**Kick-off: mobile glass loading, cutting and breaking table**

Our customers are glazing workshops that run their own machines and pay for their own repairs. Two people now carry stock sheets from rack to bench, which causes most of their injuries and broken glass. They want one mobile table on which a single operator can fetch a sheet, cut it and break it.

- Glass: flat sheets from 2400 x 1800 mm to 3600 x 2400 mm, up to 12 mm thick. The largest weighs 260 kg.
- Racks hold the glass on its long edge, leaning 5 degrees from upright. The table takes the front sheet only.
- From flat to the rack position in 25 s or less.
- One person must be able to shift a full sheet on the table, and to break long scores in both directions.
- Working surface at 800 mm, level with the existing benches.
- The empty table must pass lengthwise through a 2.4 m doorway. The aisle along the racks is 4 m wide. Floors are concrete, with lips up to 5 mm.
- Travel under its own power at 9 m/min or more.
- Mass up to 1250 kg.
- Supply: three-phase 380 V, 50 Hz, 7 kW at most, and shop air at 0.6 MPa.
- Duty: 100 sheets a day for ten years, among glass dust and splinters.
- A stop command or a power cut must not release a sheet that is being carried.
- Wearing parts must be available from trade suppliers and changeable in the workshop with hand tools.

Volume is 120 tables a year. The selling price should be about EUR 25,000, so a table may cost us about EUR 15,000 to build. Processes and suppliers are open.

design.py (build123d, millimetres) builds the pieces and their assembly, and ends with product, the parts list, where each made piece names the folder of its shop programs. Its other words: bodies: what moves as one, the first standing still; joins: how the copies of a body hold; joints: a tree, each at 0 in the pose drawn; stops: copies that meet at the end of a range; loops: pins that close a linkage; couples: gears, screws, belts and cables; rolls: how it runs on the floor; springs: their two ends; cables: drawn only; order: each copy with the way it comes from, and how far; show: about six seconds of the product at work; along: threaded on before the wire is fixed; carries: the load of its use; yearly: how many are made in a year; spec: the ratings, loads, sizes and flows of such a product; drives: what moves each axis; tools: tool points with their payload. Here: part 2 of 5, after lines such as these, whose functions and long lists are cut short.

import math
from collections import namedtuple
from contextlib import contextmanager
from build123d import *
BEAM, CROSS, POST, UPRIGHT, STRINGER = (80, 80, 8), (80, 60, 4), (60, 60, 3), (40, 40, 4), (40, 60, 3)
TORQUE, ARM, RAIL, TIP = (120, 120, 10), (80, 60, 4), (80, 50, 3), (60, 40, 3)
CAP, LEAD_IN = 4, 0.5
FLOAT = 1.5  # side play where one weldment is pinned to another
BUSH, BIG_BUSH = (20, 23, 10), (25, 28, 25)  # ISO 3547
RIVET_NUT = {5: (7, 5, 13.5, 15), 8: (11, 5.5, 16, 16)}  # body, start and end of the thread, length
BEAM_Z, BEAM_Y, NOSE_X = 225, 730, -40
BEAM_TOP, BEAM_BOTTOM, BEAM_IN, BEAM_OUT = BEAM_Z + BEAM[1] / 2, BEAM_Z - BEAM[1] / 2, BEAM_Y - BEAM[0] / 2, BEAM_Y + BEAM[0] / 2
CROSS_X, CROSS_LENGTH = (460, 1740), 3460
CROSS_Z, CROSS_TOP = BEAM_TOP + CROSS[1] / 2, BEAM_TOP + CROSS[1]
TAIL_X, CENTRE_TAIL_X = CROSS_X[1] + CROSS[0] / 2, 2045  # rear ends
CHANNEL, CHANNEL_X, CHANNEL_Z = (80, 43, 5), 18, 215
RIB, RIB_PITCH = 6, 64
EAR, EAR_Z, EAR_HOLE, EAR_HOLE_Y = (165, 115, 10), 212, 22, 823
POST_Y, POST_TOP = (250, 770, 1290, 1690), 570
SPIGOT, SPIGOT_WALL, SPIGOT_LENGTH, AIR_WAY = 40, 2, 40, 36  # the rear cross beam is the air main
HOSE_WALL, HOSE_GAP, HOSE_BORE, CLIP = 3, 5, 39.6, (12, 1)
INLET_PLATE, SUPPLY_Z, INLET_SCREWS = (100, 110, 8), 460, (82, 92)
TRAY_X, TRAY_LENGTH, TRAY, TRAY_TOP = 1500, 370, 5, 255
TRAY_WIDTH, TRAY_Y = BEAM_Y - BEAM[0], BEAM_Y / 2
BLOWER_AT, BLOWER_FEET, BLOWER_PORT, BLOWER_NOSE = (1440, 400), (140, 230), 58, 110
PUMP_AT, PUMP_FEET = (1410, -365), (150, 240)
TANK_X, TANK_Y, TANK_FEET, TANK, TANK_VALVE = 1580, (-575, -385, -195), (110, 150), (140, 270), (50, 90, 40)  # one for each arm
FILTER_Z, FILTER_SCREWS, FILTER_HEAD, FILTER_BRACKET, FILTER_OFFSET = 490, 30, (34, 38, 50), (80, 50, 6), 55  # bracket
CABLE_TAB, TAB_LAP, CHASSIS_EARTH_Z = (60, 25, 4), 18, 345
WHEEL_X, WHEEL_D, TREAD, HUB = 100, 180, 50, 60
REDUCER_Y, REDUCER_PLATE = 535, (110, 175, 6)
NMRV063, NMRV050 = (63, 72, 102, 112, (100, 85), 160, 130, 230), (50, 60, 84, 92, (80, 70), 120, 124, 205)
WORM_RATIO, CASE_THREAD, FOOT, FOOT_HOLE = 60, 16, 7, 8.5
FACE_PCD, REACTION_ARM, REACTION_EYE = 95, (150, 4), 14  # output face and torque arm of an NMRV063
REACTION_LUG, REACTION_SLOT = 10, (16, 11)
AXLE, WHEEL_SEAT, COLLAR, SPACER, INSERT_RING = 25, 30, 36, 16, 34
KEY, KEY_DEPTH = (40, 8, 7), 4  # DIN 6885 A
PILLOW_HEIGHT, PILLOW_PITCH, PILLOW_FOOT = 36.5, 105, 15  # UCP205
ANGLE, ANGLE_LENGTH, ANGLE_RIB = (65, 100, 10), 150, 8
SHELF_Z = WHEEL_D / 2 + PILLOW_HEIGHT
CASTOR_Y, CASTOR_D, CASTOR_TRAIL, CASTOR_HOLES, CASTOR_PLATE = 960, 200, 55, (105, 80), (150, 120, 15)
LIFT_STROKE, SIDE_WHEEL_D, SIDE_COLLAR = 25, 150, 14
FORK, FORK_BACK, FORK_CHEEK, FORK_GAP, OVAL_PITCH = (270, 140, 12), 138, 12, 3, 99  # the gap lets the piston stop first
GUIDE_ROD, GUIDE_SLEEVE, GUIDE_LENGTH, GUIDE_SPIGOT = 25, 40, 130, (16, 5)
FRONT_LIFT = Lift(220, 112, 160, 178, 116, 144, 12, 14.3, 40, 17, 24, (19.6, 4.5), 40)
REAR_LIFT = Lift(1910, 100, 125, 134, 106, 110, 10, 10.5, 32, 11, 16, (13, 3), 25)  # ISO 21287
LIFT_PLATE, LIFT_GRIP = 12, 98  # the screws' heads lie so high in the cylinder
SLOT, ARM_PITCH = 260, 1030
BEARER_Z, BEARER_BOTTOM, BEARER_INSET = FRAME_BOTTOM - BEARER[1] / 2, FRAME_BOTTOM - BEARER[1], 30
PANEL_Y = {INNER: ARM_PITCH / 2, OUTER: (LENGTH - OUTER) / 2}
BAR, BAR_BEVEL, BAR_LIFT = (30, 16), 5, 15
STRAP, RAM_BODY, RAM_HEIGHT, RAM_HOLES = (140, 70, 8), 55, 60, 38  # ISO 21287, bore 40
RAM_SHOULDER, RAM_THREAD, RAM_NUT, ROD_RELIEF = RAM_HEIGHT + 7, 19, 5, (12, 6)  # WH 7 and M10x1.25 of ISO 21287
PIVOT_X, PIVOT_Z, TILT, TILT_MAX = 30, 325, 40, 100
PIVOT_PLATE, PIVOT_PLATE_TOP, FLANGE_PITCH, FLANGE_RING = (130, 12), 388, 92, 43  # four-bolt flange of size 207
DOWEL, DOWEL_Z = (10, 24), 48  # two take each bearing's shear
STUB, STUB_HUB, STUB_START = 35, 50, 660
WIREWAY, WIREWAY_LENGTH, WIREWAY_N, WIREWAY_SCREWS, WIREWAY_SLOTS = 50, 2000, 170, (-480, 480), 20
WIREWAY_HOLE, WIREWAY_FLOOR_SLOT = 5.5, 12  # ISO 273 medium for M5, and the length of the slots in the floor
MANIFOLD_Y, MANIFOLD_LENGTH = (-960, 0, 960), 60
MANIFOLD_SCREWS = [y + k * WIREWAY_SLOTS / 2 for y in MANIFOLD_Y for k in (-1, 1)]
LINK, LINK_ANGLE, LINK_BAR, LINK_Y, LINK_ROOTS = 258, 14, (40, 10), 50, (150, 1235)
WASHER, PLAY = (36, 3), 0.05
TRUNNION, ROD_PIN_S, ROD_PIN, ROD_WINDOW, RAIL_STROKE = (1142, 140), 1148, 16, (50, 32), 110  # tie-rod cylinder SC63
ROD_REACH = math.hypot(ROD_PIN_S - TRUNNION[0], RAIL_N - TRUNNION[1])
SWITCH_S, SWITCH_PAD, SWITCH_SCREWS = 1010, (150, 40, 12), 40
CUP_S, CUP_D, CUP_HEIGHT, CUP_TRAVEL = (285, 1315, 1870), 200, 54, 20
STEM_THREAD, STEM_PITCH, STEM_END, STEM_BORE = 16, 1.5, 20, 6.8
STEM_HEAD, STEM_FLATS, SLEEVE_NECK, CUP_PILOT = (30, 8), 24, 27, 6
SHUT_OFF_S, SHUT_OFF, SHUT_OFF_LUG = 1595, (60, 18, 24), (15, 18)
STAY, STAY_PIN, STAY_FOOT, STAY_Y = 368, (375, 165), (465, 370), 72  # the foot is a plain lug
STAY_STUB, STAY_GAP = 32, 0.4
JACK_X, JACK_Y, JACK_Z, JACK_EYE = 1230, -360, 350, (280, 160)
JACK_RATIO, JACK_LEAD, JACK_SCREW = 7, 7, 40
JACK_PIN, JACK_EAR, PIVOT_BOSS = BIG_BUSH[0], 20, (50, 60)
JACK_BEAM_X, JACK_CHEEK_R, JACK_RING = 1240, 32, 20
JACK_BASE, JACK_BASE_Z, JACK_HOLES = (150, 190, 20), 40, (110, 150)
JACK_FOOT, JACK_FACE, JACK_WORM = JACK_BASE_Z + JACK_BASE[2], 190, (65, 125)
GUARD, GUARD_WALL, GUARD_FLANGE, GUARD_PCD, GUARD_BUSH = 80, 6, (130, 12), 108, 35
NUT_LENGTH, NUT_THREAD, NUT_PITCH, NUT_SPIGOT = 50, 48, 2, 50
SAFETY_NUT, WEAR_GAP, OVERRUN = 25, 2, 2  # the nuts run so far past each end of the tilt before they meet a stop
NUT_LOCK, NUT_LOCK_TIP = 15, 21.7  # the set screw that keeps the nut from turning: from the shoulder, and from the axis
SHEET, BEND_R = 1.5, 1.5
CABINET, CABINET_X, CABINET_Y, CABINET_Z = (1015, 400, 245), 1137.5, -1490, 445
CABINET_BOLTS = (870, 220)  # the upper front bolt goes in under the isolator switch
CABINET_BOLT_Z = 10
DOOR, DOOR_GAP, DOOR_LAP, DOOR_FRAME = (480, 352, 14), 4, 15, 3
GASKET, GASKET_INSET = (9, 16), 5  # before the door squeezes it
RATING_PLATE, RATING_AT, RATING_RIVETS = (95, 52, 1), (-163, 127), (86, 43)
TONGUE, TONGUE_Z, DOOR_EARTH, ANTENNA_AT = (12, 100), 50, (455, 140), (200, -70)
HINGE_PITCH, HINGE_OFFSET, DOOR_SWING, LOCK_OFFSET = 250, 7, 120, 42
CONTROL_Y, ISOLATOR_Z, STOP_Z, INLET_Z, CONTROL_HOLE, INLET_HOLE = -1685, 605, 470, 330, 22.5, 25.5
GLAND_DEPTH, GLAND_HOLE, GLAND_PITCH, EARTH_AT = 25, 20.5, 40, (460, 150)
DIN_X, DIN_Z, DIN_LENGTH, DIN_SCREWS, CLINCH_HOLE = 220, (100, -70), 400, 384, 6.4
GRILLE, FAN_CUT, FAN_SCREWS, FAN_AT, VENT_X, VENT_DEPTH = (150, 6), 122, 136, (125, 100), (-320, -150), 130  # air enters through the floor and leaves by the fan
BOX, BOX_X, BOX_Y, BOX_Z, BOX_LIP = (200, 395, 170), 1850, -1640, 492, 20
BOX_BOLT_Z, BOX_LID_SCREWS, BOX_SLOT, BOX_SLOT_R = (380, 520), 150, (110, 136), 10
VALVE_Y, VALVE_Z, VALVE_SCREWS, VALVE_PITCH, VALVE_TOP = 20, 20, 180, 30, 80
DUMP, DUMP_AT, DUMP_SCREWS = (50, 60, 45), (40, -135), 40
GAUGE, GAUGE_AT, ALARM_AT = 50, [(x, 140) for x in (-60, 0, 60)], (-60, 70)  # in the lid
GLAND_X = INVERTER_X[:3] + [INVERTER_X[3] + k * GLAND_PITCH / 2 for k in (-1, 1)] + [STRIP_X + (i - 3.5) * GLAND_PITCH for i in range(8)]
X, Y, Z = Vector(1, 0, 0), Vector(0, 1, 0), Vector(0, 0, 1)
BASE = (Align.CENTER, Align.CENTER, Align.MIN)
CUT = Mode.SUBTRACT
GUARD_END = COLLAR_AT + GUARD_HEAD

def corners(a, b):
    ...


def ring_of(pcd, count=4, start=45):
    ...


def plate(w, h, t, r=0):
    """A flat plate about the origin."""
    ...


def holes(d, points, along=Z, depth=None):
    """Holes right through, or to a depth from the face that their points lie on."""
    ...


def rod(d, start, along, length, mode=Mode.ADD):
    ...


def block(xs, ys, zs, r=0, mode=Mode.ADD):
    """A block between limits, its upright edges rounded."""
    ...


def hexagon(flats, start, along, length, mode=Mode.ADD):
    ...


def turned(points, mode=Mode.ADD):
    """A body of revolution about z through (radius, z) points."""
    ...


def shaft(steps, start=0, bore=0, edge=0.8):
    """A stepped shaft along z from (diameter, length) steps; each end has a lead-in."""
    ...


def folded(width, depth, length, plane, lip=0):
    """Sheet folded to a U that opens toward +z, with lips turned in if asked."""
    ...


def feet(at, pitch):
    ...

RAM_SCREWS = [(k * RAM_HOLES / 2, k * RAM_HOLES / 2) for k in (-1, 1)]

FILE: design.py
# Cabinet: x along it, y up, z from its back toward the doors

CABINET_HOLES = feet((0, CABINET_BOLT_Z), CABINET_BOLTS)
DIN_HOLES = [(i * DIN_X + j * DIN_SCREWS / 2, z) for i in (-1, 1) for z in DIN_Z for j in (-1, 1)]
SHELL = (CABINET[0] - 2 * SHEET, CABINET[1], CABINET[2] - DOOR_FRAME)


def vent(plane):
    """Cut-out and screw holes for a 120 filter fan."""
    with BuildSketch(plane) as opening:
        RectangleRounded(FAN_CUT, FAN_CUT, 3)
        with Locations(*corners(FAN_SCREWS, FAN_SCREWS)):
            Circle(1.6)
    extrude(opening.sketch, amount=2 * SHEET, both=True, mode=CUT)


def make_cabinet_shell():
    with BuildPart() as p:
        folded(SHELL[1], SHELL[2], SHELL[0], Plane.YZ)
        holes(9, CABINET_HOLES)
        holes(CLINCH_HOLE, DIN_HOLES)
        holes(5, [EARTH_AT])
        for x in VENT_X:
            vent(Plane((x, -SHELL[1] / 2, VENT_DEPTH), x_dir=X, z_dir=Y))
        holes(GLAND_HOLE, [(x, -SHELL[1] / 2, GLAND_DEPTH) for x in GLAND_X], Y, 2 * SHEET)
    return p.part


def cabinet_end(controls):
    with BuildPart() as p:
        block((0, SHELL[2]), (-SHELL[1] / 2, SHELL[1] / 2), (-SHEET / 2, SHEET / 2))
        if controls:
            holes(CONTROL_HOLE, [(CABINET_Y - CONTROL_Y, z - CABINET_Z) for z in (ISOLATOR_Z, STOP_Z)])
            holes(INLET_HOLE, [(CABINET_Y - CONTROL_Y, INLET_Z - CABINET_Z)])
        else:
            vent(Plane(FAN_AT))
            holes(GLAND_HOLE, [ANTENNA_AT])
    return p.part


def make_control_end():
    return cabinet_end(True)


def make_fan_end():
    return cabinet_end(False)


DOOR_X = (DOOR[0] + DOOR_GAP) / 2


def make_door_frame():
    """Thicker than the shell, to stay flat under the gaskets."""
    with BuildPart() as p:
        plate(*CABINET[:2], DOOR_FRAME)
        with BuildSketch():
            with Locations((-DOOR_X, 0), (DOOR_X, 0)):
                RectangleRounded(DOOR[0] - 2 * DOOR_LAP, DOOR[1] - 2 * DOOR_LAP, 5)
        extrude(amount=DOOR_FRAME, both=True, mode=CUT)
    return p.part


DOOR_NOTCH, LOCK_HOLE, RIVET_HOLE = BEND_R + SHEET + 1, 20, 3.1
RATING_HOLES = feet((RATING_AT[0], -RATING_AT[1]), RATING_RIVETS)


def door(lock):
    w, h, deep = DOOR
    with BuildPart() as p:
        folded(h, deep, w - 2 * DOOR_NOTCH, Plane.YZ)
        folded(w, deep, h - 2 * DOOR_NOTCH, Plane.XZ)
        if lock:
            holes(LOCK_HOLE, [(LOCK_OFFSET - DOOR_X, 0)])
        else:
            holes(RIVET_HOLE, RATING_HOLES)
    return p.part


def make_plain_door():
    return door(False)


def make_lock_door():
    return door(True)


def make_door_tongue():
    """On the plain door; the locked door closes over it."""
    with BuildPart() as p:
        plate(*TONGUE, SHEET, 4)
    return p.part


# Valve box: x across it, y up, z from its front wall toward the lid

BOX_BOLTS = [(-POST_Y[3] - BOX_Y, z - BOX_Z) for z in BOX_BOLT_Z]
VALVE_HOLES = [(x, y + k * pitch / 2) for (x, y), pitch in (((VALVE_Y, VALVE_Z), VALVE_SCREWS), (DUMP_AT, DUMP_SCREWS)) for k in (-1, 1)]
LID_HOLES = corners(BOX_LID_SCREWS, BOX[1] - BOX_LIP)
BOX_SHELL = (BOX[0] - 2 * SHEET, BOX[1], BOX[2] - SHEET)
BOX_SLOT_AT = (VALVE_Y, 12 + BOX_SLOT[1] / 2)


def make_box_shell():
    """Front wall, roof and floor; the hoses leave through the floor."""
    w, h, deep = BOX_SHELL
    with BuildPart() as p:
        folded(h, deep, w, Plane.YZ, BOX_LIP)
        holes(9, BOX_BOLTS, Z, 2 * SHEET)
        holes(6.6, VALVE_HOLES, Z, 2 * SHEET)
        holes(3.2, [(x, y, deep) for x, y in LID_HOLES], Z, 2 * SHEET)
        with BuildSketch(Plane.XZ.offset(h / 2)):
            with Locations(BOX_SLOT_AT):
                RectangleRounded(*BOX_SLOT, BOX_SLOT_R)
        extrude(amount=-2 * SHEET, mode=CUT)
    return p.part


def make_box_side():
    with BuildPart() as p:
        plate(*BOX_SHELL[1:], SHEET, BEND_R + SHEET)
    return p.part


def make_box_lid():
    with BuildPart() as p:
        plate(*BOX[:2], SHEET, 3)
        holes(4.5, LID_HOLES)
        holes(GAUGE, GAUGE_AT)
        holes(CONTROL_HOLE, [ALARM_AT])
    return p.part


# Bought parts

HEX = {8: (13, 5.3, 6.8), 10: (16, 6.4, 8.4), 12: (18, 7.5, 10.8), 16: (24, 10, 14.8)}  # flats, head, nut
SOCKET = {5: (8.5, 4), 6: (10, 5), 8: (13, 6), 10: (16, 8), 12: (18, 10)}  # head, key


def make_bolt(d, length):
    with BuildPart() as p:
        hexagon(HEX[d][0], (0, 0, 0), Z, HEX[d][1])
        rod(d, (0, 0, 0), -Z, length)
    return p.part


def make_cap_screw(d, length):
    with BuildPart() as p:
        rod(SOCKET[d][0], (0, 0, 0), Z, d)
        hexagon(SOCKET[d][1], (0, 0, d), -Z, 0.55 * d, CUT)
        rod(d, (0, 0, 0), -Z, length)
    return p.part


def make_flat_screw(d, length, head, point=False):
    tip = [(d / 2, 1.2 * d - length), (0.15, -length)] if point else [(d / 2, -length)]
    with BuildPart() as p:
        turned([(0, 0), (head / 2, 0), (d / 2, (d - head) / 2), *tip, (0, -length)])
        hexagon(0.6 * d, (0, 0, 0), -Z, 0.4 * d, CUT)
    return p.part


def make_pan_screw(d, length, head, high):
    with BuildPart() as p:
        turned([(0, high), (0.25 * head, high), (head / 2, 0.35 * high), (head / 2, 0), (d / 2, 0), (d / 2, -length), (0, -length)])
        hexagon(0.55 * d, (0, 0, high), -Z, 0.6 * high, CUT)
    return p.part


def make_nut(d, flats, high):
    with BuildPart() as p:
        hexagon(flats, (0, 0, 0), Z, high)
        holes(d, [(0, 0)])
    return p.part


def make_clinch_nut():
    with BuildPart() as p:
        rod(8.7, (0, 0, 0), Z, 2)
        rod(CLINCH_HOLE, (0, 0, 0), -Z, 0.9)
        holes(5, [(0, 0)])
    return p.part


def make_nyloc_nut(d, high):
    flats, _, thread = HEX[d]
    with BuildPart() as p:
        hexagon(flats, (0, 0, 0), Z, thread)
        turned([(0, thread), (0.47 * flats, thread), (0.4 * flats, high), (0, high)])
        holes(d, [(0, 0)])
    return p.part


def make_rivet_nut(d):
    """The small one has a closed end, to keep the air in."""
    body, _, depth, length = RIVET_NUT[d]
    with BuildPart() as p:
        turned([(0, 0), (body / 2 + LEAD_IN, 0), (body / 2, -LEAD_IN), (body / 2, -length), (0, -length)])  # without the bulge that setting raises
        holes(d, [(0, 0, 0)], Z, depth)
    return p.part


def make_stud(d, length, along):
    with BuildPart() as p:
        rod(d, (0, 0, 0), along, length)
    return p.part


def make_dowel():
    with BuildPart() as p:
        shaft([(DOWEL[0] + 0.01, DOWEL[1])])
    return p.part


def make_bush(bore, outer, length, press=0.05):
    with BuildPart() as p:
        rod(outer + press, (0, 0, 0), Z, length)
        holes(bore, [(0, 0)])
    return p.part


def make_key():
    with BuildPart() as p:
        with BuildSketch(Plane.YZ):
            SlotOverall(*KEY[:2], rotation=90)
        extrude(amount=KEY[2])
    return p.part


def race(bore, width, play=0.0):
    """Outline of an insert bearing's inner ring with its balls, about z = 0."""
    r, half = 0.68 * bore + play, 6 + play
    return [(r, -width / 2), (r, -half), (r + 4, -half), (r + 4, half), (r, half), (r, width / 2)]


SET_SCREW = Vector(STUB / 2, 0, 15.5)


def make_bearing_ring(bore, width):
    with BuildPart() as p:
        turned([(bore / 2, -width / 2), *race(bore, width), (bore / 2, width / 2)])
        if bore == STUB:
            rod(6, SET_SCREW - X, X, 10, CUT)
    return p.part


def bearing_room(bore, width):
    turned([(0, -width), *race(bore, 2 * width, PLAY), (0, width)], CUT)


def make_pillow_block():
    """UCP205: shaft along z, foot toward +y."""
    with BuildPart() as p:
        rod(70, (0, 0, -14), Z, 28)
        block((-70, 70), (PILLOW_HEIGHT - PILLOW_FOOT, PILLOW_HEIGHT), (-19, 19))
        block((-35, 35), (0, PILLOW_HEIGHT), (-12, 12))
        holes(13, [(k * PILLOW_PITCH / 2, 0, 0) for k in (-1, 1)], Y)
        bearing_room(AXLE, INSERT_RING)
    return p.part


def make_oval_bearing():
    """Its flange lies 2 behind the ring."""
    back = -INSERT_RING / 2 - 2
    with BuildPart() as p:
        for k in (-1, 1):
            with BuildSketch(Plane.XY.offset(back)):
                Polygon((0, -34), (k * OVAL_PITCH / 2, -15), (k * OVAL_PITCH / 2, 15), (0, 34), align=None)
                with Locations((k * OVAL_PITCH / 2, 0)):
                    Circle(15)
            extrude(amount=13, dir=Z)
        rod(66, (0, 0, back), Z, 28)
        holes(12, [(k * OVAL_PITCH / 2, 0) for k in (-1, 1)])
        bearing_room(AXLE, INSERT_RING)
    return p.part


def make_flange_bearing():
    """Its flange lies 2 behind the ring, and is reamed for the dowels with the pivot plate."""
    back = -FLANGE_RING / 2 - 2
    with BuildPart() as p:
        block((-58.5, 58.5), (-58.5, 58.5), (back, back + 16), 12)
        rod(92, (0, 0, back), Z, 33)
        holes(14, corners(FLANGE_PITCH, FLANGE_PITCH))
        holes(DOWEL[0], [(0, k * DOWEL_Z, back) for k in (-1, 1)], Z, DOWEL[1] - PIVOT_PLATE[1] + 1)
        bearing_room(STUB, FLANGE_RING)
    return p.part


TYRE = 10


def make_wheel_centre(d, bore=WHEEL_SEAT, keyed=True):
    rim, half = d / 2 - TYRE, TREAD / 2
    upper = [(bore / 2, HUB / 2), (28, HUB / 2), (31, 7), (rim - 12, 7), (rim - 8, half), (rim, half)]
    with BuildPart() as p:
        turned([*[(r, -z) for r, z in upper], *upper[::-1]])
        with PolarLocations((28 + rim - 8) / 2, 6):
            Box(rim - 32, 8, TREAD - 14)
        if keyed:
            block((0, bore / 2 + 3.3), (-KEY[1] / 2, KEY[1] / 2), (-HUB, HUB), mode=CUT)
    return p.part


def make_tyre(d):
    with BuildPart() as p:
        Cylinder(d / 2, TREAD)
        fillet(p.edges().filter_by(GeomType.CIRCLE), 4)
        holes(d - 2 * TYRE, [(0, 0)])
    return p.part


CASTOR_HEIGHT = BEAM_TOP - CASTOR_PLATE[2]


def make_castor_top():
    with BuildPart() as p:
        block((-68, 68), (-55, 55), (-6, 0), 10)
        turned([(0, -6), (30, -6), (30, -14), (38, -14), (38, -22), (0, -22)])
        holes(11, corners(*CASTOR_HOLES))
    return p.part


def make_castor_fork():
    axis = CASTOR_D / 2 - CASTOR_HEIGHT
    with BuildPart() as p:
        rod(96, (0, 0, -36), Z, 28)
        for y in (HUB / 2 + 0.2, -HUB / 2 - 6.2):
            with BuildSketch(Plane.XZ.offset(y)):
                Polygon((-32, -30), (CASTOR_TRAIL - 22, axis - 18), (CASTOR_TRAIL + 22, axis - 18), (CASTOR_TRAIL + 22, axis + 20), (32, -30), align=None)
            extrude(amount=6)
        rod(20 - PLAY, (CASTOR_TRAIL, -42, axis), Y, 84)
        turned([(0, 0), (30 + PLAY, 0), (30 + PLAY, PLAY - 14), (38 + PLAY, PLAY - 14), (38 + PLAY, -22 - PLAY), (0, -22 - PLAY)], CUT)
    return p.part


def motor_case(d, start, length, plane, box_side):
    """Finned frame, fan cowl and terminal box along the plane's z, with the room for its rotor."""
    o, along = plane.origin + plane.z_dir * start, plane.z_dir
    with BuildSketch(plane.offset(start)) as fins:
        Circle(d / 2 - 8)
        with PolarLocations(d / 2 - 6, 24):
            Rectangle(12, 3)
    extrude(fins.sketch, amount=0.68 * length)
    with BuildPart(mode=Mode.PRIVATE) as cowl:
        rod(d + 6, o + along * 0.68 * length, along, 0.32 * length)
        fillet(cowl.edges().filter_by(GeomType.CIRCLE).sort_by(Axis(o, along))[-1], 0.12 * d)
    add(cowl.part)
    with BuildSketch(Plane(o + along * 0.36 * length + box_side * (d / 2 - 14), x_dir=along, z_dir=box_side)) as box:
        RectangleRounded(0.42 * length, 0.62 * d, 8)
    extrude(box.sketch, amount=48)
    rod(0.55 * d + 1, o + along * 0.12 * length, along, 0.5 * length, CUT)
    rod(0.75 * d, o + along * 0.8 * length, along, 0.14 * length, CUT)


def motor_rotor(d, start, length, plane):
    """Cage and fan."""
    o, along = plane.origin + plane.z_dir * start, plane.z_dir
    rod(0.55 * d, o + along * (0.12 * length + PLAY), along, 0.5 * length - 2 * PLAY)
    rod(0.7 * d, o + along * 0.84 * length, along, 0.06 * length)


WORM = 22


def make_reducer(size):
    """Hollow output along y, worm along x above it, motor toward +x."""
    a, half, top, width, pitch, flange, _, _ = size
    with BuildPart() as p:
        with BuildSketch(Plane.XZ):
            with Locations((0, (top - half) / 2)):
                RectangleRounded(2 * half, top + half, 8)
        extrude(amount=width / 2 - 5, both=True)
        for k in (-1, 1):
            rod(1.75 * a, (0, 0, 0), Y * k, width / 2)
        rod(60, (0, 0, a), X, half + 14)
        rod(flange, (half + 13, 0, a), X, 10)
        rod(2 * a - WORM + 2, (0, -12 - PLAY, 0), Y, 24 + 2 * PLAY, CUT)
        holes(40 + PLAY, [(0, 0, 0)], Y)
        rod(WORM + PLAY, (10 - half, 0, a), X, 3 * half, CUT)
        if size is NMRV063:
            for _, start, end in FACE_THREADS:
                rod(8, start, Vector(end) - Vector(start), CASE_THREAD, CUT)
        else:
            for k in (-1, 1):
                with Locations((0, k * (pitch[1] / 2 + 6), top - FOOT)):
                    Box(2 * half, 30, 26, align=(Align.CENTER, Align.CENTER, Align.MAX), mode=CUT)
            holes(FOOT_HOLE, [(x, y, top) for x, y in corners(*pitch)], Z, 2 * FOOT)
    return p.part


FACE_THREADS = [(8, (x, k * NMRV063[3] / 2, z), (x, k * (NMRV063[3] / 2 - CASE_THREAD), z)) for k in (-1, 1) for x, z in ring_of(FACE_PCD)]


def make_torque_arm():
    """Its flange lies on z = 0, and its eye, toward +x, has a rubber bush."""
    length, t = REACTION_ARM
    with BuildPart() as p:
        with BuildSketch():
            Circle(57)
            Polygon((0, -50), (length, -18), (length, 18), (0, 50), align=None)
        extrude(amount=t)
        rod(36, (length, 0, t), -Z, REACTION_EYE)
        holes(70, [(0, 0)])
        holes(9, ring_of(FACE_PCD))
        holes(10.2, [(length, 0)])
    return p.part


def make_worm_wheel(size):
    a, _, _, width, *_ = size
    with BuildPart() as p:
        rod(40, (0, -width / 2, 0), Y, width)
        rod(2 * a - WORM - 1, (0, -12, 0), Y, 24)
        holes(AXLE, [(0, 0, 0)], Y)
        block((0, AXLE / 2 + 3.3), (-width, width), (-KEY[1] / 2, KEY[1] / 2), mode=CUT)
    return p.part


def make_motor(size):
    a, half, _, _, _, flange, d, length = size
    plane = Plane((half + 23, 0, a), z_dir=X)
    with BuildPart() as p:
        rod(flange, plane.origin, X, 10)
        motor_case(d, 10, length - 10, plane, -Y)
        rod(WORM + PLAY, plane.origin, X, 0.9 * length, CUT)
    return p.part


def make_motor_rotor(size):
    a, half, _, _, _, _, d, length = size
    with BuildPart() as p:
        rod(WORM, (11 - half, 0, a), X, 2 * half + 12 + 0.88 * length)
        motor_rotor(d, 10, length - 10, Plane((half + 23, 0, a), z_dir=X))
    return p.part


def cylinder_room(bore, floor, piston, stroke, rod_d, along):
    rod(bore, (0, 0, floor), Z, piston + stroke, CUT)
    rod(rod_d + PLAY, (0, 0, floor + piston / 2), along, 400, CUT)


def lift_ports(lift):
    """Heights of the two ports, and of the reed switches' socket."""
    return 16, lift.height - 14, lift.height / 2


def make_lift_cylinder(lift):
    half, screws = lift.body / 2, corners(lift.pitch, lift.pitch)
    with BuildPart() as p:
        block((-half, half), (-half, half), (0, lift.height), 14)
        cylinder_room(lift.bore, 28, 30, LIFT_STROKE, lift.rod, -Z)
        holes(lift.hole, screws)
        holes(1.75 * lift.screw, [(x, y, lift.height) for x, y in screws], Z, lift.height - LIFT_GRIP)
        for z, d in zip(lift_ports(lift), (16, 16, 10)):
            rod(d, (0, -half, z), -Y, 16)
    return p.part


def make_lift_piston(lift):
    with BuildPart() as p:
        rod(lift.bore - PLAY, (0, 0, 28 + LIFT_STROKE), Z, 30)
        rod(lift.rod, (0, 0, -lift.shoulder), Z, 60 + lift.shoulder)
        rod(lift.thread, (0, 0, -lift.shoulder), Z, lift.depth, CUT)
    return p.part


def make_washer(bore, outer, t):
    return make_bush(bore, outer, t, 0)


def make_clip(groove, outer, t, mouth):
    """DIN 6799."""
    with BuildPart() as p:
        rod(outer, (0, 0, 0), Z, t)
        holes(groove, [(0, 0)])
        block((0, outer), (-mouth / 2, mouth / 2), (0, t), mode=CUT)
    return p.part


def make_ram():
    half = RAM_BODY / 2
    with BuildPart() as p:
        block((-half, half), (-half, half), (0, RAM_HEIGHT), 6)
        cylinder_room(40, 14, 16, BAR_LIFT, 12, Z)
        holes(6, [(x, y, 0) for x, y in RAM_SCREWS], Z, 12)
        for k in (-1, 1):
            rod(11, (0, k * half, 12), Y * k, 12)
    return p.part


def make_ram_piston():
    with BuildPart() as p:
        rod(40 - PLAY, (0, 0, 14), Z, 16)
        rod(12, (0, 0, 14), Z, RAM_SHOULDER - 14)
        rod(10, (0, 0, RAM_SHOULDER), Z, RAM_THREAD)
    return p.part


# SC63: 96 long without its stroke, and from cover to eye 25 of rod, its extension of 12, a lock nut of 8 and CE 64
BARREL_FRONT, BARREL_CAP, NOSE, TIE_RODS = ROD_REACH - 109, 32, (38, 15), corners(56, 56)
BARREL_BACK, REED_BAND = BARREL_FRONT - 96 - RAIL_STROKE, (-50, -30)
FOOT_PORT, HEAD_PORT = Vector(0, 46, BARREL_BACK + 23), Vector(51.5, 0, BARREL_FRONT - 20)


def make_rail_barrel():
    with BuildPart() as p:
        rod(69, (0, 0, BARREL_BACK + BARREL_CAP), Z, BARREL_FRONT - BARREL_BACK - 2 * BARREL_CAP)
        holes(63, [(0, 0)])
    return p.part


def make_rail_cylinder_foot():
    with BuildPart() as p:
        block((-37.5, 37.5), (-37.5, 37.5), (BARREL_BACK, BARREL_BACK + BARREL_CAP), 6)
        rod(14, (0, 37.5, BARREL_BACK + 16), Y, 16)
        for d, depth in ((8, None), (13, 12)):
            holes(d, [(x, y, BARREL_BACK) for x, y in TIE_RODS], Z, depth)
    return p.part


def make_rail_cylinder_head():
    """Front cover with its nose, trunnion, the band of the reed switches, and the tie rods with their sleeve nuts."""
    cover = BARREL_FRONT - BARREL_CAP
    with BuildPart() as p:
        block((-42, 42), (-45, 45), (-cover, cover), 8)
        block((-38, 38), (-38, 38), REED_BAND, 8)
        for k in (-1, 1):
            rod(BUSH[0] - PLAY, (0, 0, 0), Y * k, 65)
        holes(69, [(0, 0)])
        block((-37.5, 37.5), (-37.5, 37.5), (cover, BARREL_FRONT), 6)
        rod(NOSE[0], (0, 0, BARREL_FRONT), Z, NOSE[1])
        holes(20 + PLAY, [(0, 0)])
        rod(14, HEAD_PORT, -X, 15)
        for x, y in TIE_RODS:
            rod(8, (x, y, BARREL_BACK + 12), Z, BARREL_FRONT - BARREL_BACK - 20)
            rod(12.5, (x, y, BARREL_BACK + 2), Z, 10)
    return p.part


def make_rail_piston():
    """Piston, rod and ISO 8139 rod eye."""
    crown = BARREL_FRONT - BARREL_CAP - RAIL_STROKE
    with BuildPart() as p:
        rod(63 - PLAY, (0, 0, BARREL_BACK + BARREL_CAP), Z, crown - BARREL_BACK - BARREL_CAP)
        rod(20, (0, 0, crown), Z, ROD_REACH - 16 - crown)
        hexagon(24, (0, 0, ROD_REACH - 72), Z, 8)
        hexagon(22, (0, 0, ROD_REACH - 64), Z, 14)
        rod(42, (0, -10.5, ROD_REACH), Y, 21)
        holes(ROD_PIN, [(0, 0, ROD_REACH)], Y)
    return p.part


def make_cup_disc():
    with BuildPart() as p:
        turned([(STEM_THREAD / 2, 0), (SLEEVE_NECK / 2, 0), (SLEEVE_NECK / 2, CUP_PILOT), (20, CUP_PILOT), (22, 10), (86, 14), (86, 24), (12, 24), (12, 33), (3.5, 34), (3.5, STEM_END + 2), (STEM_THREAD / 2, STEM_END + 2)])
    return p.part


def make_cup_rubber():
    r, h = CUP_D / 2, CUP_HEIGHT
    ribs = [q for x in (68, 52, 36) for q in ((x + 3, 29), (x + 1.5, 32), (x - 1.5, 32), (x - 3, 29))]
    with BuildPart() as p:
        with BuildSketch(Plane.XZ):
            with BuildLine():
                Polyline((82, 29), *ribs, (12, 29), (12, 24), (86, 24), (86, 14))
                RadiusArc((86, 14), (95, 23), -9)
                Polyline((95, 23), (97, 26), (97, 33), (92, 37), (92, 40), (r, h - 7), (r, h), (r - 6, h), (86, 41), (82, 29))
            make_face()
        revolve(axis=Axis.Z)
    return p.part


def make_elbow():
    """Push-in elbow for 8 mm tube, its mouth toward +x."""
    with BuildPart() as p:
        rod(8, (0, 0, 0), Z, 7)
        hexagon(13, (0, 0, 0), -Z, 5)
        rod(12, (0, 0, -5), -Z, 15)
        rod(13, (0, 0, -12), X, 18)
        rod(4, (0, 0, -13), Z, 20, CUT)
        rod(4, (0, 0, -12), X, 18, CUT)
    return p.part


def make_glass_switch():
    """Its head looks at the glass: it switches to creep speed 200 before it, and stops the wheels as the cups' lips touch."""
    with BuildPart() as p:
        block((-35, 35), (-15, 15), (0, 30), 4)
        block((35, 55), (-11, 11), (4, 27), 3)
        rod(14, (-35, 0, 15), -X, 14)
        rod(14, (45, 0, 27), Z, 10)
        holes(5.5, [(k * SWITCH_SCREWS / 2, 0) for k in (-1, 1)])
    return p.part


def make_shut_off_valve():
    """Ports along x, its foot on z = 0."""
    (length, w, h), (screw, lug) = SHUT_OFF, SHUT_OFF_LUG
    with BuildPart() as p:
        block((-w, w), (-w / 2, w / 2), (0, h), 3)
        block((-7, 7), (0, screw + 7), (0, lug), 3)
        rod(15, (-length / 2, 0, h / 2), X, length)
        holes(5.5, [(0, screw)])
        turned([(0, h), (4 + PLAY, h), (4 + PLAY, h - 4 + PLAY), (6 + PLAY, h - 4 + PLAY), (6 + PLAY, 5), (0, 5)], CUT)
    return p.part


def make_shut_off_handle():
    h = SHUT_OFF[2]
    with BuildPart() as p:
        turned([(0, h + 8), (7, h + 8), (7, h), (4, h), (4, h - 4), (6, h - 4), (6, 6), (0, 6)])
        block((-14, 14), (-3, 3), (h + 6, h + 18), 2)
    return p.part


def make_wireway():
    """Slotted trunking along x, its floor on z = 0. Two holes under the middle manifold locate it; the other screws pass through slots."""
    half, screws = WIREWAY / 2, (*WIREWAY_SCREWS, *MANIFOLD_SCREWS)
    middle = [y for y in screws if abs(y) < MANIFOLD_LENGTH / 2]
    with BuildPart() as p:
        block((-WIREWAY_LENGTH / 2, WIREWAY_LENGTH / 2), (-half, half), (0, WIREWAY - 2))
        block((-WIREWAY_LENGTH, WIREWAY_LENGTH), (2 - half, half - 2), (2, WIREWAY), mode=CUT)
        with Locations((0, half, half - 1)):
            with GridLocations(WIREWAY_SLOTS, 1, WIREWAY_LENGTH // WIREWAY_SLOTS - 1, 1):
                Box(9, 10, 32, mode=CUT)
        holes(WIREWAY_HOLE, [(y, 0) for y in middle])
        with BuildSketch():
            with Locations(*[(y, 0) for y in screws if y not in middle]):
                SlotOverall(WIREWAY_FLOOR_SLOT, WIREWAY_HOLE)
        extrude(amount=half, mode=CUT)
    return p.part


def make_distributor(start, end):
    """A block of push-in ports or sensor sockets that lies in the wireway."""
    half = MANIFOLD_LENGTH / 2
    with BuildPart() as p:
        block((-half, half), (-20, 16), (start, end), 2)
        holes(5.5, [(k * WIREWAY_SLOTS / 2, 0) for k in (-1, 1)])
        if start > 2:
            holes(9, [(k * WIREWAY_SLOTS / 2, 0, end) for k in (-1, 1)], Z, 6.5)
    return p.part


def make_wireway_lid():
    half = WIREWAY / 2
    with BuildPart() as p:
        block((-WIREWAY_LENGTH / 2, WIREWAY_LENGTH / 2), (-half - 1.5, half + 1.5), (WIREWAY - 8, WIREWAY))
        block((-WIREWAY_LENGTH, WIREWAY_LENGTH), (-half, half), (0, WIREWAY - 2), mode=CUT)
    return p.part


JACK_MOTOR = Plane((JACK_WORM[0], -130, JACK_WORM[1]), z_dir=-Y)
JACK_THREADS = [(12, (x, y, JACK_FOOT), (x, y, JACK_FOOT + 23)) for x, y in corners(*JACK_HOLES)] + [(8, (x, y, JACK_FACE), (x, y, JACK_FACE - CASE_THREAD)) for x, y in ring_of(GUARD_PCD)]

def make_jack_housing():
    x, z = JACK_WORM
    with BuildPart() as p:
        block((-JACK_BASE[0] / 2, JACK_BASE[0] / 2), (-JACK_BASE[1] / 2, JACK_BASE[1] / 2), (JACK_FOOT, JACK_FOOT + 26), 12)
        rod(140, (0, 0, JACK_FOOT), Z, JACK_FACE - JACK_FOOT)
        rod(72, (x, 90, z), -Y, 210)
        rod(160, (x, -118, z), -Y, 12)
        rod(104, (0, 0, z - 20 - PLAY), Z, 40 + 2 * PLAY, CUT)
        rod(JACK_SCREW + PLAY, (0, 0, JACK_FOOT + 15), Z, 200, CUT)
        rod(28 + PLAY, (x, 80, z), -Y, 300, CUT)
        for d, start, end in JACK_THREADS:
            rod(d, start, Vector(end) - Vector(start), math.dist(start, end), CUT)
    return p.part


def make_cam_switch():
    """Geared cam switch on the free end of the worm: down, slow, pick-up and overtravel."""
    x, z = JACK_WORM
    with BuildPart() as p:
        block((x - 40, x + 40), (90, 170), (z - 36, z + 40), 8)
    return p.part


def make_jack_screw():
    with BuildPart() as p:
        rod(JACK_SCREW, (0, 0, JACK_FOOT + 16), Z, GUARD_END - JACK_FOOT - 16)
        rod(101, (0, 0, JACK_WORM[1] - 20), Z, 40)
    return p.part


NUT_D, NUT_HOOK = GUARD - 2 * GUARD_WALL - 1.5, (48, 58, 5)  # neck, head and thickness of the hook between the two nuts


def make_jack_nut():
    """The T-slot across its back drives the safety nut."""
    neck, head, t = NUT_HOOK
    with BuildPart() as p:
        rod(NUT_D, (0, 0, -NUT_LENGTH), Z, NUT_LENGTH)
        rod(NUT_THREAD, (0, 0, 0), Z, NUT_SPIGOT)
        holes(JACK_SCREW + PLAY, [(0, 0)])
        rod(6.1, (NUT_LOCK_TIP, 0, NUT_LOCK), X, 5, CUT)
        for width, floor, high in ((neck + PLAY, 0, t), (head + 1, t, t + 2 * WEAR_GAP)):
            with Locations((0, 0, floor - NUT_LENGTH)):
                Box(NUT_D, width, high, align=BASE, mode=CUT)
    return p.part


def make_safety_nut():
    """Runs unloaded behind the jack nut, and takes its thrust or its pull if that thread wears through."""
    (neck, head, t), back = NUT_HOOK, -NUT_LENGTH - WEAR_GAP
    with BuildPart() as p:
        rod(NUT_D, (0, 0, back), -Z, SAFETY_NUT)
        for width, floor, high in ((neck, 0, t + 2 * WEAR_GAP), (head, t + 2 * WEAR_GAP, t)):
            with Locations((0, 0, back + floor)):
                Box(NUT_D, width, high, align=BASE)
        rod(NUT_D, (0, 0, 0), -Z, 2 * NUT_LENGTH, Mode.INTERSECT)
        holes(JACK_SCREW + PLAY, [(0, 0)])
    return p.part


def make_grease_nipple():
    with BuildPart() as p:
        turned([(0, -5.5), (4, -5.5), (4, 0), (2.4, 4), (2.4, 7), (3.25, 8.5), (2, 10.5), (0, 10.5)])
        hexagon(9, (0, 0, 0), Z, 3.5)
    return p.part


def make_jack_motor():
    with BuildPart() as p:
        rod(160, JACK_MOTOR.origin, -Y, 12)
        motor_case(190, 12, 360, JACK_MOTOR, X)
        rod(28 + PLAY, JACK_MOTOR.origin, -Y, 340, CUT)
    return p.part


def make_jack_rotor():
    """Worm, cage and fan."""
    with BuildPart() as p:
        rod(28, (JACK_WORM[0], 79, JACK_WORM[1]), -Y, 540)
        motor_rotor(190, 12, 360, JACK_MOTOR)
    return p.part


def foot_plate(pitch):
    block((-pitch[0] / 2 - 15, pitch[0] / 2 + 15), (-pitch[1] / 2 - 15, pitch[1] / 2 + 15), (0, 5), 8)
    holes(9, corners(*pitch))


def make_blower():
    """Side-channel blower; its silencers point to the rear, the outlet at +y."""
    with BuildPart() as p:
        rod(320, (-190, 0, 175), X, 100)
        fillet(p.edges().filter_by(GeomType.CIRCLE), 35)
        foot_plate(BLOWER_FEET)
        motor_case(170, 0, 250, Plane((-90, 0, 175), z_dir=X), Z)
        for k in (-1, 1):
            rod(72, (BLOWER_NOSE, k * BLOWER_PORT, CROSS_Z - TRAY_TOP), -X, 240)
            rod(SPIGOT, (BLOWER_NOSE, k * BLOWER_PORT, CROSS_Z - TRAY_TOP), X, 30)
            rod(AIR_WAY, (BLOWER_NOSE + 30, k * BLOWER_PORT, CROSS_Z - TRAY_TOP), -X, 200, CUT)
    return p.part


def make_vacuum_pump():
    with BuildPart() as p:
        foot_plate(PUMP_FEET)
        block((-45, 45), (-100, 100), (5, 40))
        block((-52, 52), (40, 200), (30, 170), 14)
        motor_case(110, 0, 220, Plane((0, 40, 90), z_dir=-Y), Z)
        rod(18, (0, 150, 170), Z, 20)
    return p.part


def make_vacuum_tank():
    """The block on top has the check valve toward the pump, and the bistable 3/2 valve and vacuum switch toward the cups."""
    (d, high), (w, length, valve) = TANK, TANK_VALVE
    with BuildPart() as p:
        rod(d, (0, 0, 4), Z, high + 1)
        fillet(p.edges().filter_by(GeomType.CIRCLE).sort_by(Axis.Z)[-1], 20)
        foot_plate(TANK_FEET)
        block((-w / 2, w / 2), (-length / 2, length / 2), (high + 4, high + 5 + valve), 4)
        rod(d - 6, (0, 0, 8), Z, high - 20, CUT)
    return p.part


FILTER_AXIS = FILTER_HEAD[0] / 2 + 1


def make_filter_head(plug=False):
    """Its back on x = 0, its ports in line along y; the plug is a DN 7.2 coupling for the shop's air hose."""
    deep, w, h = FILTER_HEAD
    with BuildPart() as p:
        block((-deep, 0), (-w / 2, w / 2), (-h / 2, h / 2), 3)
        for k in (-1, 1):
            hexagon(17, (-FILTER_AXIS, k * w / 2, 0), Y * k, 7)
        if plug:
            rod(12, (-FILTER_AXIS, w / 2 + 7, 0), Y, 8)
            rod(10, (-FILTER_AXIS, w / 2 + 15, 0), Y, 12)
            rod(28, (-FILTER_AXIS, 0, h / 2), Z, 40)
        holes(5.5, [(0, 0, k * FILTER_SCREWS / 2) for k in (-1, 1)], X)
        rod(28, (-FILTER_AXIS, 0, -h / 2), Z, 6, CUT)
    return p.part


def make_filter_bowl():
    mouth = (-FILTER_AXIS, 0, -FILTER_HEAD[2] / 2)
    with BuildPart() as p:
        rod(32, mouth, -Z, 100)
        fillet(p.edges().filter_by(GeomType.CIRCLE).sort_by(Axis.Z)[0], 10)
        rod(28, mouth, Z, 5.5)
    return p.part


def make_valve_terminal():
    """Three 5/3 valves and three 5/2 valves, all sprung to rest, on a manifold, its back on z = 0."""
    with BuildPart() as p:
        block((-40, 40), (-105, 105), (0, 35), 3)
        with Locations((0, 0, 35)):
            with GridLocations(1, VALVE_PITCH, 1, 6):
                Box(100, VALVE_PITCH - 4, VALVE_TOP - 35, align=BASE)
        holes(6, [(0, k * VALVE_SCREWS / 2, 0) for k in (-1, 1)], Z, 18)
    return p.part


def make_dump_valve():
    """Ports in line along y, the coil on top and a silencer at its side."""
    w, h, deep = DUMP
    with BuildPart() as p:
        block((-w / 2, w / 2), (-h / 2, h / 2), (0, deep), 3)
        block((-15, 15), (-15, 15), (deep, deep + 35), 3)
        rod(20, (w / 2, 0, deep / 2), X, 28)
        holes(6, [(0, k * DUMP_SCREWS / 2, 0) for k in (-1, 1)], Z, 18)
    return p.part


def make_vacuum_gauge():
    with BuildPart() as p:
        turned([(0, 3), (GAUGE / 2 - 2, 3), (GAUGE / 2 - 1, 5), (GAUGE / 2 + 3, 4), (GAUGE / 2 + 3, 0), (GAUGE / 2, 0), (GAUGE / 2, -26), (5, -26), (5, -38), (0, -38)])
    return p.part


def make_vacuum_alarm():
    with BuildPart() as p:
        turned([(0, 12), (10, 11), (14.5, 7), (14.5, 0), (11, 0), (11, -14), (10, -14), (10, -45), (0, -45)])
    return p.part


def make_door_gasket():
    (width, high), (w, h) = GASKET, (size / 2 - GASKET_INSET for size in DOOR[:2])
    with BuildPart() as p:
        block((-w, w), (-h, h), (0, high), width + 3)
        block((width - w, w - width), (width - h, h - width), (0, high), 3, CUT)
    return p.part


def make_rating_plate():
    w, h, t = RATING_PLATE
    with BuildPart() as p:
        block((-w / 2, w / 2), (-h / 2, h / 2), (0, t), 2)
        holes(RIVET_HOLE, corners(*RATING_RIVETS))
    return p.part


def make_rivet(grip):
    with BuildPart() as p:
        turned([(0, 1.8), (1.6, 1.4), (2.6, 0), (1.5, 0), (1.5, -grip), (2.6, -grip), (1.6, -grip - 1.4), (0, -grip - 1.8)])
    return p.part


def make_din_rail():
    """EN 60715 top-hat rail, 35 x 7.5."""
    with BuildPart() as p:
        with BuildSketch(Plane.YZ):
            half = [(13.5, 0), (13.5, 6.5), (17.5, 6.5), (17.5, 7.5), (12.5, 7.5), (12.5, 1)]
            Polygon(*half, *[(-y, z) for y, z in half[::-1]], align=None)
        extrude(amount=DIN_LENGTH / 2, both=True)
        holes(5.5, [(k * DIN_SCREWS / 2, 0) for k in (-1, 1)])
    return p.part


def make_module(w, h, deep, finned=False):
    """Switchgear that clips on a top-hat rail, with a row of terminals above and below; air rises through an inverter's fins."""
    with BuildPart() as p:
        block((-w / 2, w / 2), (-h / 2, h / 2), (4, 0.7 * deep))
        block((-w / 2, w / 2), (16 - h / 2, h / 2 - 16), (4, deep))
        block((-w, w), (-17.5, 17.5), (6.5, 7.5), mode=CUT)
        block((-w, w), (-16.9, 16.9), (0, 7), mode=CUT)
        if finned:
            with Locations((0, 0, 48)):
                with GridLocations(10, 1, w // 10, 1):
                    Box(7, 2 * h, 72, mode=CUT)
    return p.part


def make_gland():
    with BuildPart() as p:
        rod(20, (0, 0, 0), -Z, 10)
        hexagon(24, (0, 0, 0), Z, 6)
        rod(22, (0, 0, 6), Z, 18)
        holes(13, [(0, 0)])
    return p.part


def make_antenna():
    with BuildPart() as p:
        turned([(0, -10), (10, -10), (10, 0), (23, 0), (21, 13), (14, 17), (0, 18)])
    return p.part


def make_mains_connector():
    """Angled, with its cord grip toward -y."""
    with BuildPart() as p:
        rod(25, (0, 0, 0), -Z, 10)
        hexagon(30, (0, 0, 0), Z, 6)
        rod(29, (0, 0, 6), Z, 32)
        rod(27, (0, 0, 22), -Y, 45)
        hexagon(31, (0, -32, 22), -Y, 10)
    return p.part


def make_isolator_plate():
    with BuildPart() as p:
        block((-34, 34), (-34, 34), (0, 12), 5)
        rod(22, (0, 0, 0), -Z, 14)
        turned([(0, 12), (6 + PLAY, 12), (6 + PLAY, 7 + PLAY), (10, 7 + PLAY), (10, 3), (0, 3)], CUT)
    return p.part


def make_isolator_knob():
    with BuildPart() as p:
        turned([(0, 24), (29, 24), (29, 12), (6, 12), (6, 7), (9, 7), (9, 4), (0, 4)])
        block((-7, 7), (-28, 28), (24, 40), 5)
    return p.part


def make_stop_button():
    with BuildPart() as p:
        turned([(0, -14), (11, -14), (11, 0), (15, 0), (15, 10), (19, 12), (19, 18), (12, 23), (0, 24)])
    return p.part


def make_contact_block(w, h, deep):
    """Screws on the neck of its handle, behind the wall."""
    with BuildPart() as p:
        block((-w / 2, w / 2), (-h / 2, h / 2), (0, deep), 3)
        rod(22, (0, 0, 0), Z, 14, CUT)
    return p.part


DOOR_FACE = SHEET + DOOR[2]
HINGE_RISE, HINGE_CLIP_Z = DOOR_FACE - 5, 25.5


def make_hinge_foot(hand):
    """Pin half of a hinge, grooved for a clip: the frame lies toward +y, and its lug stops the door."""
    with BuildPart() as p:
        with BuildSketch(Plane.XY.offset(-10).rotated((0, 0, -DOOR_SWING))):
            Polygon((3, -5), (6.5, -5), (6.5, -2), (3, -2), align=None)
        extrude(amount=20)
        rod(10.4, (0, 0, 0), Z, 20, CUT)
        rod(10, (0, 0, -25), Z, 25)
        block((-3, 3), (0, HINGE_RISE), (-25, 0))
        shaft([(5, HINGE_CLIP_Z), (4, 0.75), (5, 2)], edge=0.3)
        if hand > 0:
            mirror(about=Plane.YZ, mode=Mode.REPLACE)
    return p.part


def make_hinge_leaf():
    with BuildPart() as p:
        rod(10, (0, 0, 0), Z, 25)
        block((0, HINGE_OFFSET), (-2, 2), (0, 25))
        holes(5 + PLAY, [(0, 0)])
    return p.part


LOCK_CAM, CAM_RAMP = DOOR_FACE + DOOR_FRAME + PLAY, (7, 2.5)


def make_lock_body():
    with BuildPart() as p:
        turned([(6, 5), (12, 5), (15, 0), (9.5, 0), (9.5, 0.5 - LOCK_CAM), (6, 0.5 - LOCK_CAM)])
    return p.part


def make_lock_barrel():
    with BuildPart() as p:
        turned([(0, 7), (8, 7), (8, 5 + PLAY), (6 - PLAY, 5 + PLAY), (6 - PLAY, -LOCK_CAM), (0, -LOCK_CAM)])
        block((-3.45, 3.45), (-3.45, 3.45), (-LOCK_CAM - 2.8, -LOCK_CAM))
        rod(5, (0, 0, -LOCK_CAM - 3), Z, 14, CUT)
    return p.part


def make_lock_cam():
    """Its ramps draw the door onto the gasket."""
    run, rise = CAM_RAMP
    with BuildPart() as p:
        block((-LOCK_OFFSET + 2, 9), (-9, 9), (-LOCK_CAM - 3, -LOCK_CAM), 4)
        with BuildSketch(Plane.YZ.offset(-12)):
            Polygon((9 - run, -LOCK_CAM), (9, -LOCK_CAM - rise), (9, -LOCK_CAM), align=None)
            mirror(about=Plane.YZ)
        extrude(amount=-LOCK_OFFSET, mode=CUT)
        block((-3.5, 3.5), (-3.5, 3.5), (-2 * LOCK_CAM, 0), mode=CUT)
    return p.part


def make_grille(fan):
    """Slotted filter cover toward +z, with its collar, and a 120 fan behind it if asked."""
    half, deep = GRILLE[0] / 2, 38 if fan else 10  # the filter mat is left out
    with BuildPart() as p:
        block((-half, half), (-half, half), (0, GRILLE[1]), 6)
        block((-60, 60), (-60, 60), (-deep, 0), 4)
        rod(114, (0, 0, 0), -Z, deep, CUT)
        with GridLocations(1, 13, 1, 9):
            Box(114, 11, 2 * GRILLE[1], mode=CUT)
        holes(4.5, corners(FAN_SCREWS, FAN_SCREWS))
        if fan:
            rod(44, (0, 0, -deep), Z, 30)
            block((-58, 58), (-3, 3), (-deep, 4 - deep))
            with Locations((0, 0, -20)):
                with PolarLocations(37, 7):
                    Box(36, 26, 2, rotation=(35, 0, 0))
    return p.part


def make_earth_lug():
    with BuildPart() as p:
        rod(10, (0, 0, 0), Z, 1.5)
        block((-3, 3), (-12, 0), (0, 1.5))
        block((-3, 3), (-20, -8), (0, 6), 1)
        holes(5.3, [(0, 0)])
    return p.part


def make_set_screw(length):
    with BuildPart() as p:
        rod(6, (0, 0, 0), -Z, length)
        hexagon(3, (0, 0, 0), -Z, 2.4, CUT)
    return p.part


def make_grommet(hole):
    """For a hole in the wall of a cup rail, about z = 0."""
    r, half = hole / 2, RAIL[2] / 2
    upper = [(r, half), (r + 1.2, half), (r + 1.2, half + 1.5), (r - 3, half + 1.5)]
    with BuildPart() as p:
        turned([*upper, *[(a, -z) for a, z in upper[::-1]]])
    return p.part


def make_edge_trim():
    """A U-profile round the opening in the floor of the valve box, about z = 0."""
    w, h = BOX_SLOT
    with BuildPart() as p:
        plate(w, h, SHEET, BOX_SLOT_R)
        for z in (SHEET / 2, -SHEET / 2 - 1.5):
            block((-w / 2 - 1.2, w / 2 + 1.2), (-h / 2 - 1.2, h / 2 + 1.2), (z, z + 1.5), BOX_SLOT_R + 1.2)
        block((2 - w / 2, w / 2 - 2), (2 - h / 2, h / 2 - 2), (-5, 5), BOX_SLOT_R - 2, CUT)
    return p.part


def make_supply_inlet():
    """IEC 60309 wall inlet, five poles, with its shroud toward +z."""
    with BuildPart() as p:
        block((-48, 48), (-53, 53), (0, 4), 6)
        block((-35, 35), (-40, 40), (4, 60), 8)
        rod(64, (0, 0, 60), Z, 46)
        rod(57, (0, 0, 66), Z, 40, CUT)
        for x, y in ring_of(30, 5):
            rod(6, (x, y, 66), Z, 34)
        holes(5.5, corners(*INLET_SCREWS))
    return p.part


def make_hose_clip():
    """DIN 3017 worm-drive clip."""
    r, (width, band) = SPIGOT / 2 + HOSE_WALL, CLIP
    with BuildPart() as p:
        Cylinder(r + band, width)
        rod(9, (r + band + 4, -12, 0), Y, 24)
        holes(2 * r, [(0, 0)])
    return p.part

# Where each copy lies, what moves with it, what it is joined to, and when it goes in

places, bodies, joins, steps = {}, {"chassis": []}, [], [[]]
joints, loops, couples, drives, stops, springs, tools, rolling = [], [], [], [], [], [], [], []

ALONG_Y, ON_EDGE, FLIP = Rot(0, 0, 90), Rot(90, 0, 0), Rot(180, 0, 0)
ARMS = Pos(PIVOT_X, 0, PIVOT_Z) * Rot(0, -TILT, 0)


def aim(point, z, x=None):
    return Location(Plane(point, x_dir=x, z_dir=z))


def way_of(frame, v=Z):
    return (frame * Pos(v)).position - frame.position


def listed(v):
    return [round(c, 4) for c in v]


S, N = way_of(ARMS, X), way_of(ARMS)


def copy_of(name, spot, body):
    places.setdefault(name, []).append(spot)
    bodies.setdefault(body, []).append(f"{name}-{len(places[name])}")
    return bodies[body][-1]


def approach(way, travel, path=None):
    return {"path": [listed(v) for v in path]} if path else {"from": listed(way), "travel": travel}


def fit(name, spots, body="chassis", way=None, travel=150, to=(), how="weld", path=None):
    """One step: a copy, or a list of copies, comes in along its own z unless a way is given."""
    many = isinstance(spots, list)
    copies = [copy_of(name, spot, body) for spot in (spots if many else [spots])]
    joins.extend([c, other, how] for c in copies for other in ([to] if isinstance(to, str) else to))
    steps[-1].append({"put": copies, **approach(way or way_of(places[name][-1]), travel, path)})
    return copies if many else copies[0]


def fit_unit(parts, spot, way, travel=200):
    """The parts of one bought unit, as (name, body) or (name, body, place in the unit)."""
    copies = [copy_of(name, spot * shift[0] if shift else spot, body) for name, body, *shift in parts]
    steps[-1].append({"put": copies, **approach(way, travel)})
    return copies


@contextmanager
def aside(name, way=Z, travel=150, path=None):
    """What is fitted inside is built on the bench and goes in as one."""
    steps.append([])
    yield
    built = steps.pop()
    steps[-1] += [{"group": name, "steps": built}, {"put": ["@" + name], **approach(way, travel, path)}]


def joint(name, kind, on, at, axis, span=None, **more):
    """Each joint has the name of the body that it moves."""
    joints.append({"name": name, "type": kind, "on": on, "moves": name, "at": listed(at), "axis": listed(axis), **({"range": span} if span else {}), **more})


def end_washer(spot, body):
    """The bolt has a locking patch; the other threads on what turns or slides get thread locker."""
    fit("End washer", spot, body, travel=60)
    fit("Bolt M8x20", spot * Pos(0, 0, WASHER[1]), body, travel=60)


def pin(name, head, grip, body):
    """A headed pin from the face under its head, closed by a washer and a bolt."""
    copy = fit(name, head, body, -way_of(head), grip + 30)
    end_washer(head * Pos(0, 0, grip), body)
    return copy


def earth_point(spot, body, to):
    """A stud is welded on; a ring lug and a nut follow."""
    fit("Weld stud", spot, body, travel=30, to=to)
    fit("Earth lug", spot, body, travel=30)
    fit("Earth nut", spot * Pos(0, 0, 1.5), body, travel=30)


AIR_INLET = aim((CROSS_X[1] - CROSS[0] / 2, BLOWER_AT[1] + BLOWER_PORT, CROSS_Z), -X, Z)
SUPPLY = aim((CROSS_X[1] + POST[0] / 2 + INLET_PLATE[2], -POST_Y[2], SUPPLY_Z), X, Y)
CHASSIS_EARTH = aim((CROSS_X[1] + POST[0] / 2, -POST_Y[2], CHASSIS_EARTH_Z), X, -Y)
HOSES = {"Blower hose": AIR_INLET.position.X - BLOWER_AT[0] - BLOWER_NOSE - 2 * HOSE_GAP, "Riser hose": BEARER_BOTTOM - CROSS_TOP - 2 * HOSE_GAP}
spigots = {}


def fit_hose(name, root, spigot):
    """A hose goes on its first spigot with both clips on it."""
    with aside(f"hose on {spigot}", way_of(root), 60):
        hose = fit(name, root * Pos(0, 0, HOSE_GAP), to=spigot, how="press")
        for z, k in ((HOSE_GAP + CLIP[0], -1), (HOSE_GAP + HOSES[name] - CLIP[0], 1)):
            fit("Hose clip", root * Pos(0, 0, z), way=way_of(root) * k, travel=40, to=hose, how="clamp")


def weld_chassis():
    centre = fit("Centre beam", Pos(0, 0, BEAM_Z))
    channel = fit("Front channel", aim((CHANNEL_X, 0, CHANNEL_Z), -X, Y), to=centre)
    jack_beam = fit("Jack beam", Pos(JACK_BEAM_X, -TRAY_Y, BEAM_Z) * ALONG_Y, to=centre)
    fit("Jack cheek", [Pos(JACK_X, JACK_Y + k * (FLOAT + (PIVOT_BOSS[1] + JACK_EAR) / 2), JACK_Z) * ON_EDGE for k in (-1, 1)], way=-Y, travel=450, to=jack_beam)
    beams = {k: fit("Side beam", Pos(0, k * BEAM_Y, BEAM_Z), way=Y * k, to=[channel, jack_beam] if k < 0 else channel) for k in (-1, 1)}
    for name, k in (("Vacuum tray", -1), ("Blower tray", 1)):
        fit(name, Pos(TRAY_X, k * TRAY_Y, TRAY_TOP - TRAY / 2), to=[centre, beams[k]])
    fit("Beam cap", aim((CENTRE_TAIL_X + CAP / 2, 0, BEAM_Z), X, Y), to=centre)
    for lift, name in ((FRONT_LIFT, "Lift plate"), (REAR_LIFT, "Rear lift plate")):
        fit("Guide sleeve", [Pos(lift.x + k * lift.guides, 0, BEAM_BOTTOM + GUIDE_LENGTH / 2) for k in (-1, 1)], to=centre)
        fit(name, Pos(lift.x, 0, BEAM_TOP + LIFT_PLATE / 2), to=centre)
    cross = [fit(name, Pos(x, 0, CROSS_Z) * ALONG_Y, to=[centre, *beams.values()]) for name, x in zip(("Front cross beam", "Rear cross beam"), CROSS_X)]
    for k, beam in beams.items():
        fit("Beam cap", aim((TAIL_X + CAP / 2, k * BEAM_Y, BEAM_Z), X, Y), to=beam)
        fit("Ear", aim((NOSE_X - EAR[2] / 2, k * BEAM_IN, EAR_Z), -X, Y * k), to=beam)
        fit("Channel rib", [Pos(CHANNEL_X - (CHANNEL[1] + CHANNEL[2] - 8) / 2, k * REDUCER_Y + j * RIB_PITCH / 2, CHANNEL_Z) * ON_EDGE for j in (-1, 1)], way=-X, to=channel)
        shield = fit("Reducer plate", aim((CHANNEL_X + REDUCER_PLATE[2] / 2, k * REDUCER_Y, CHANNEL_Z + (CHANNEL[0] - REDUCER_PLATE[1]) / 2), X, Y), to=channel)
        fit("Reaction lug", Pos(WHEEL_X, k * (REACTION_Y - REACTION_EYE - REACTION_LUG / 2), WHEEL_D / 2 + REACTION_ARM[0]) * ON_EDGE, way=X, to=shield)
        for j in (k, -k):
            face = k * BEAM_Y + j * BEAM[0] / 2
            angle = fit("Wheel angle", aim((WHEEL_X, face, SHELF_Z), Z, X * j), way=Y * j, travel=40, to=beam)
            fit("Angle rib", aim((WHEEL_X, face + j * ANGLE[2], SHELF_Z + ANGLE[2]), X * j, Y * j), way=Z, to=angle)
        fit("Pivot plate", Pos(PIVOT_X, k * (BEAM_OUT + PIVOT_PLATE[1] / 2), PIVOT_Z) * ON_EDGE, way=Z, to=beam)
        fit("Castor plate", Pos(CROSS_X[1], k * CASTOR_Y, BEAM_TOP - CASTOR_PLATE[2] / 2), way=-Z, to=cross[1])
        fit("Restraint lug", Pos(STAY_FOOT[0], k * (ARM_PITCH + STAY_Y + 2.5 * LINK_BAR[1] + STAY_GAP * 2), STAY_FOOT[1]) * ON_EDGE, way=Z, to=cross[0])
        for y in PANEL_Y.values():
            spigots[k * y] = fit("Spigot", Pos(CROSS_X[1], k * y, CROSS_TOP), to=cross[1])
        for x, under in zip(CROSS_X, cross):
            fit("Cross cap", aim((x, k * (CROSS_LENGTH + CAP) / 2, CROSS_Z), Y * k, X), to=under)
            for y in POST_Y:
                post = fit("Post", aim((x, k * y, CROSS_TOP), -X, Z), way=Z, to=under)
                fit("Post cap", Pos(x, k * y, POST_TOP - CAP / 2), to=post)
                fit("Post bracket", aim((x, k * y, POST_TOP), -Z, Y * -k), way=Z, to=post)
                if (x, k * y) == (CROSS_X[1], -POST_Y[0]):
                    fit("Filter bracket", FILTERS["Vacuum filter"] * aim((0, 0, 0), -X, Y), way=-Y, to=post)
                if (x, k * y) == (CROSS_X[1], -POST_Y[2]):
                    fit("Inlet plate", SUPPLY * Pos(0, 0, -INLET_PLATE[2] / 2), to=post)
                    supply_post = post
        if k < 0:
            fit("Box bracket", aim((BOX_X - CROSS[0] / 2, -POST_Y[3], 0), Y, Z), way=X, to=post)
    spigots["blower"] = fit("Spigot", AIR_INLET, to=cross[1])
    stringer = fit("Stringer", Pos(0, STRINGER_Y, CROSS_Z), to=cross)
    uprights = fit("Upright", [aim((x, STRINGER_Y, CROSS_TOP), -X, Z) for x in UPRIGHT_X], way=Z, to=stringer)
    fit("Filter bracket", FILTERS["Regulator"] * aim((0, 0, 0), -X, Y), way=Y, to=uprights[0])
    tab_z = BEAM_TOP - CABLE_TAB[2] / 2
    for beam, x, out, run in ((cross[0], CROSS_X[0], 1, (-1300, -950, -500, -150, 250)), (cross[1], CROSS_X[1], -1, (-1300, -550, -300, 120)), (cross[1], CROSS_X[1], 1, (-1300, -550, -250, 150, 500))):
        fit("Cable tab", [aim((x + out * (CROSS[0] / 2 - TAB_LAP), y, tab_z), Z, X * out) for y in run], way=X * out, travel=30, to=beam)
    fit("Cable tab", [aim((x, STRINGER_Y + STRINGER[0] / 2 - TAB_LAP, tab_z), Z, Y) for x in (700, 1130)], way=-Z, travel=30, to=stringer)
    fit("Cable tab", [aim((x, -BEAM_OUT, BEAM_BOTTOM + 14), Z, -Y) for x in (800, 1150, 1550)], way=-Y, travel=30, to=beams[-1])
    earth_point(CHASSIS_EARTH, "chassis", supply_post)


STRINGER_Y = CABINET_Y + UPRIGHT[0] / 2
UPRIGHT_X = [CABINET_X + k * CABINET_BOLTS[0] / 2 for k in (-1, 1)]
REACTION_Y = REDUCER_Y + NMRV063[3] / 2 + REACTION_ARM[1]
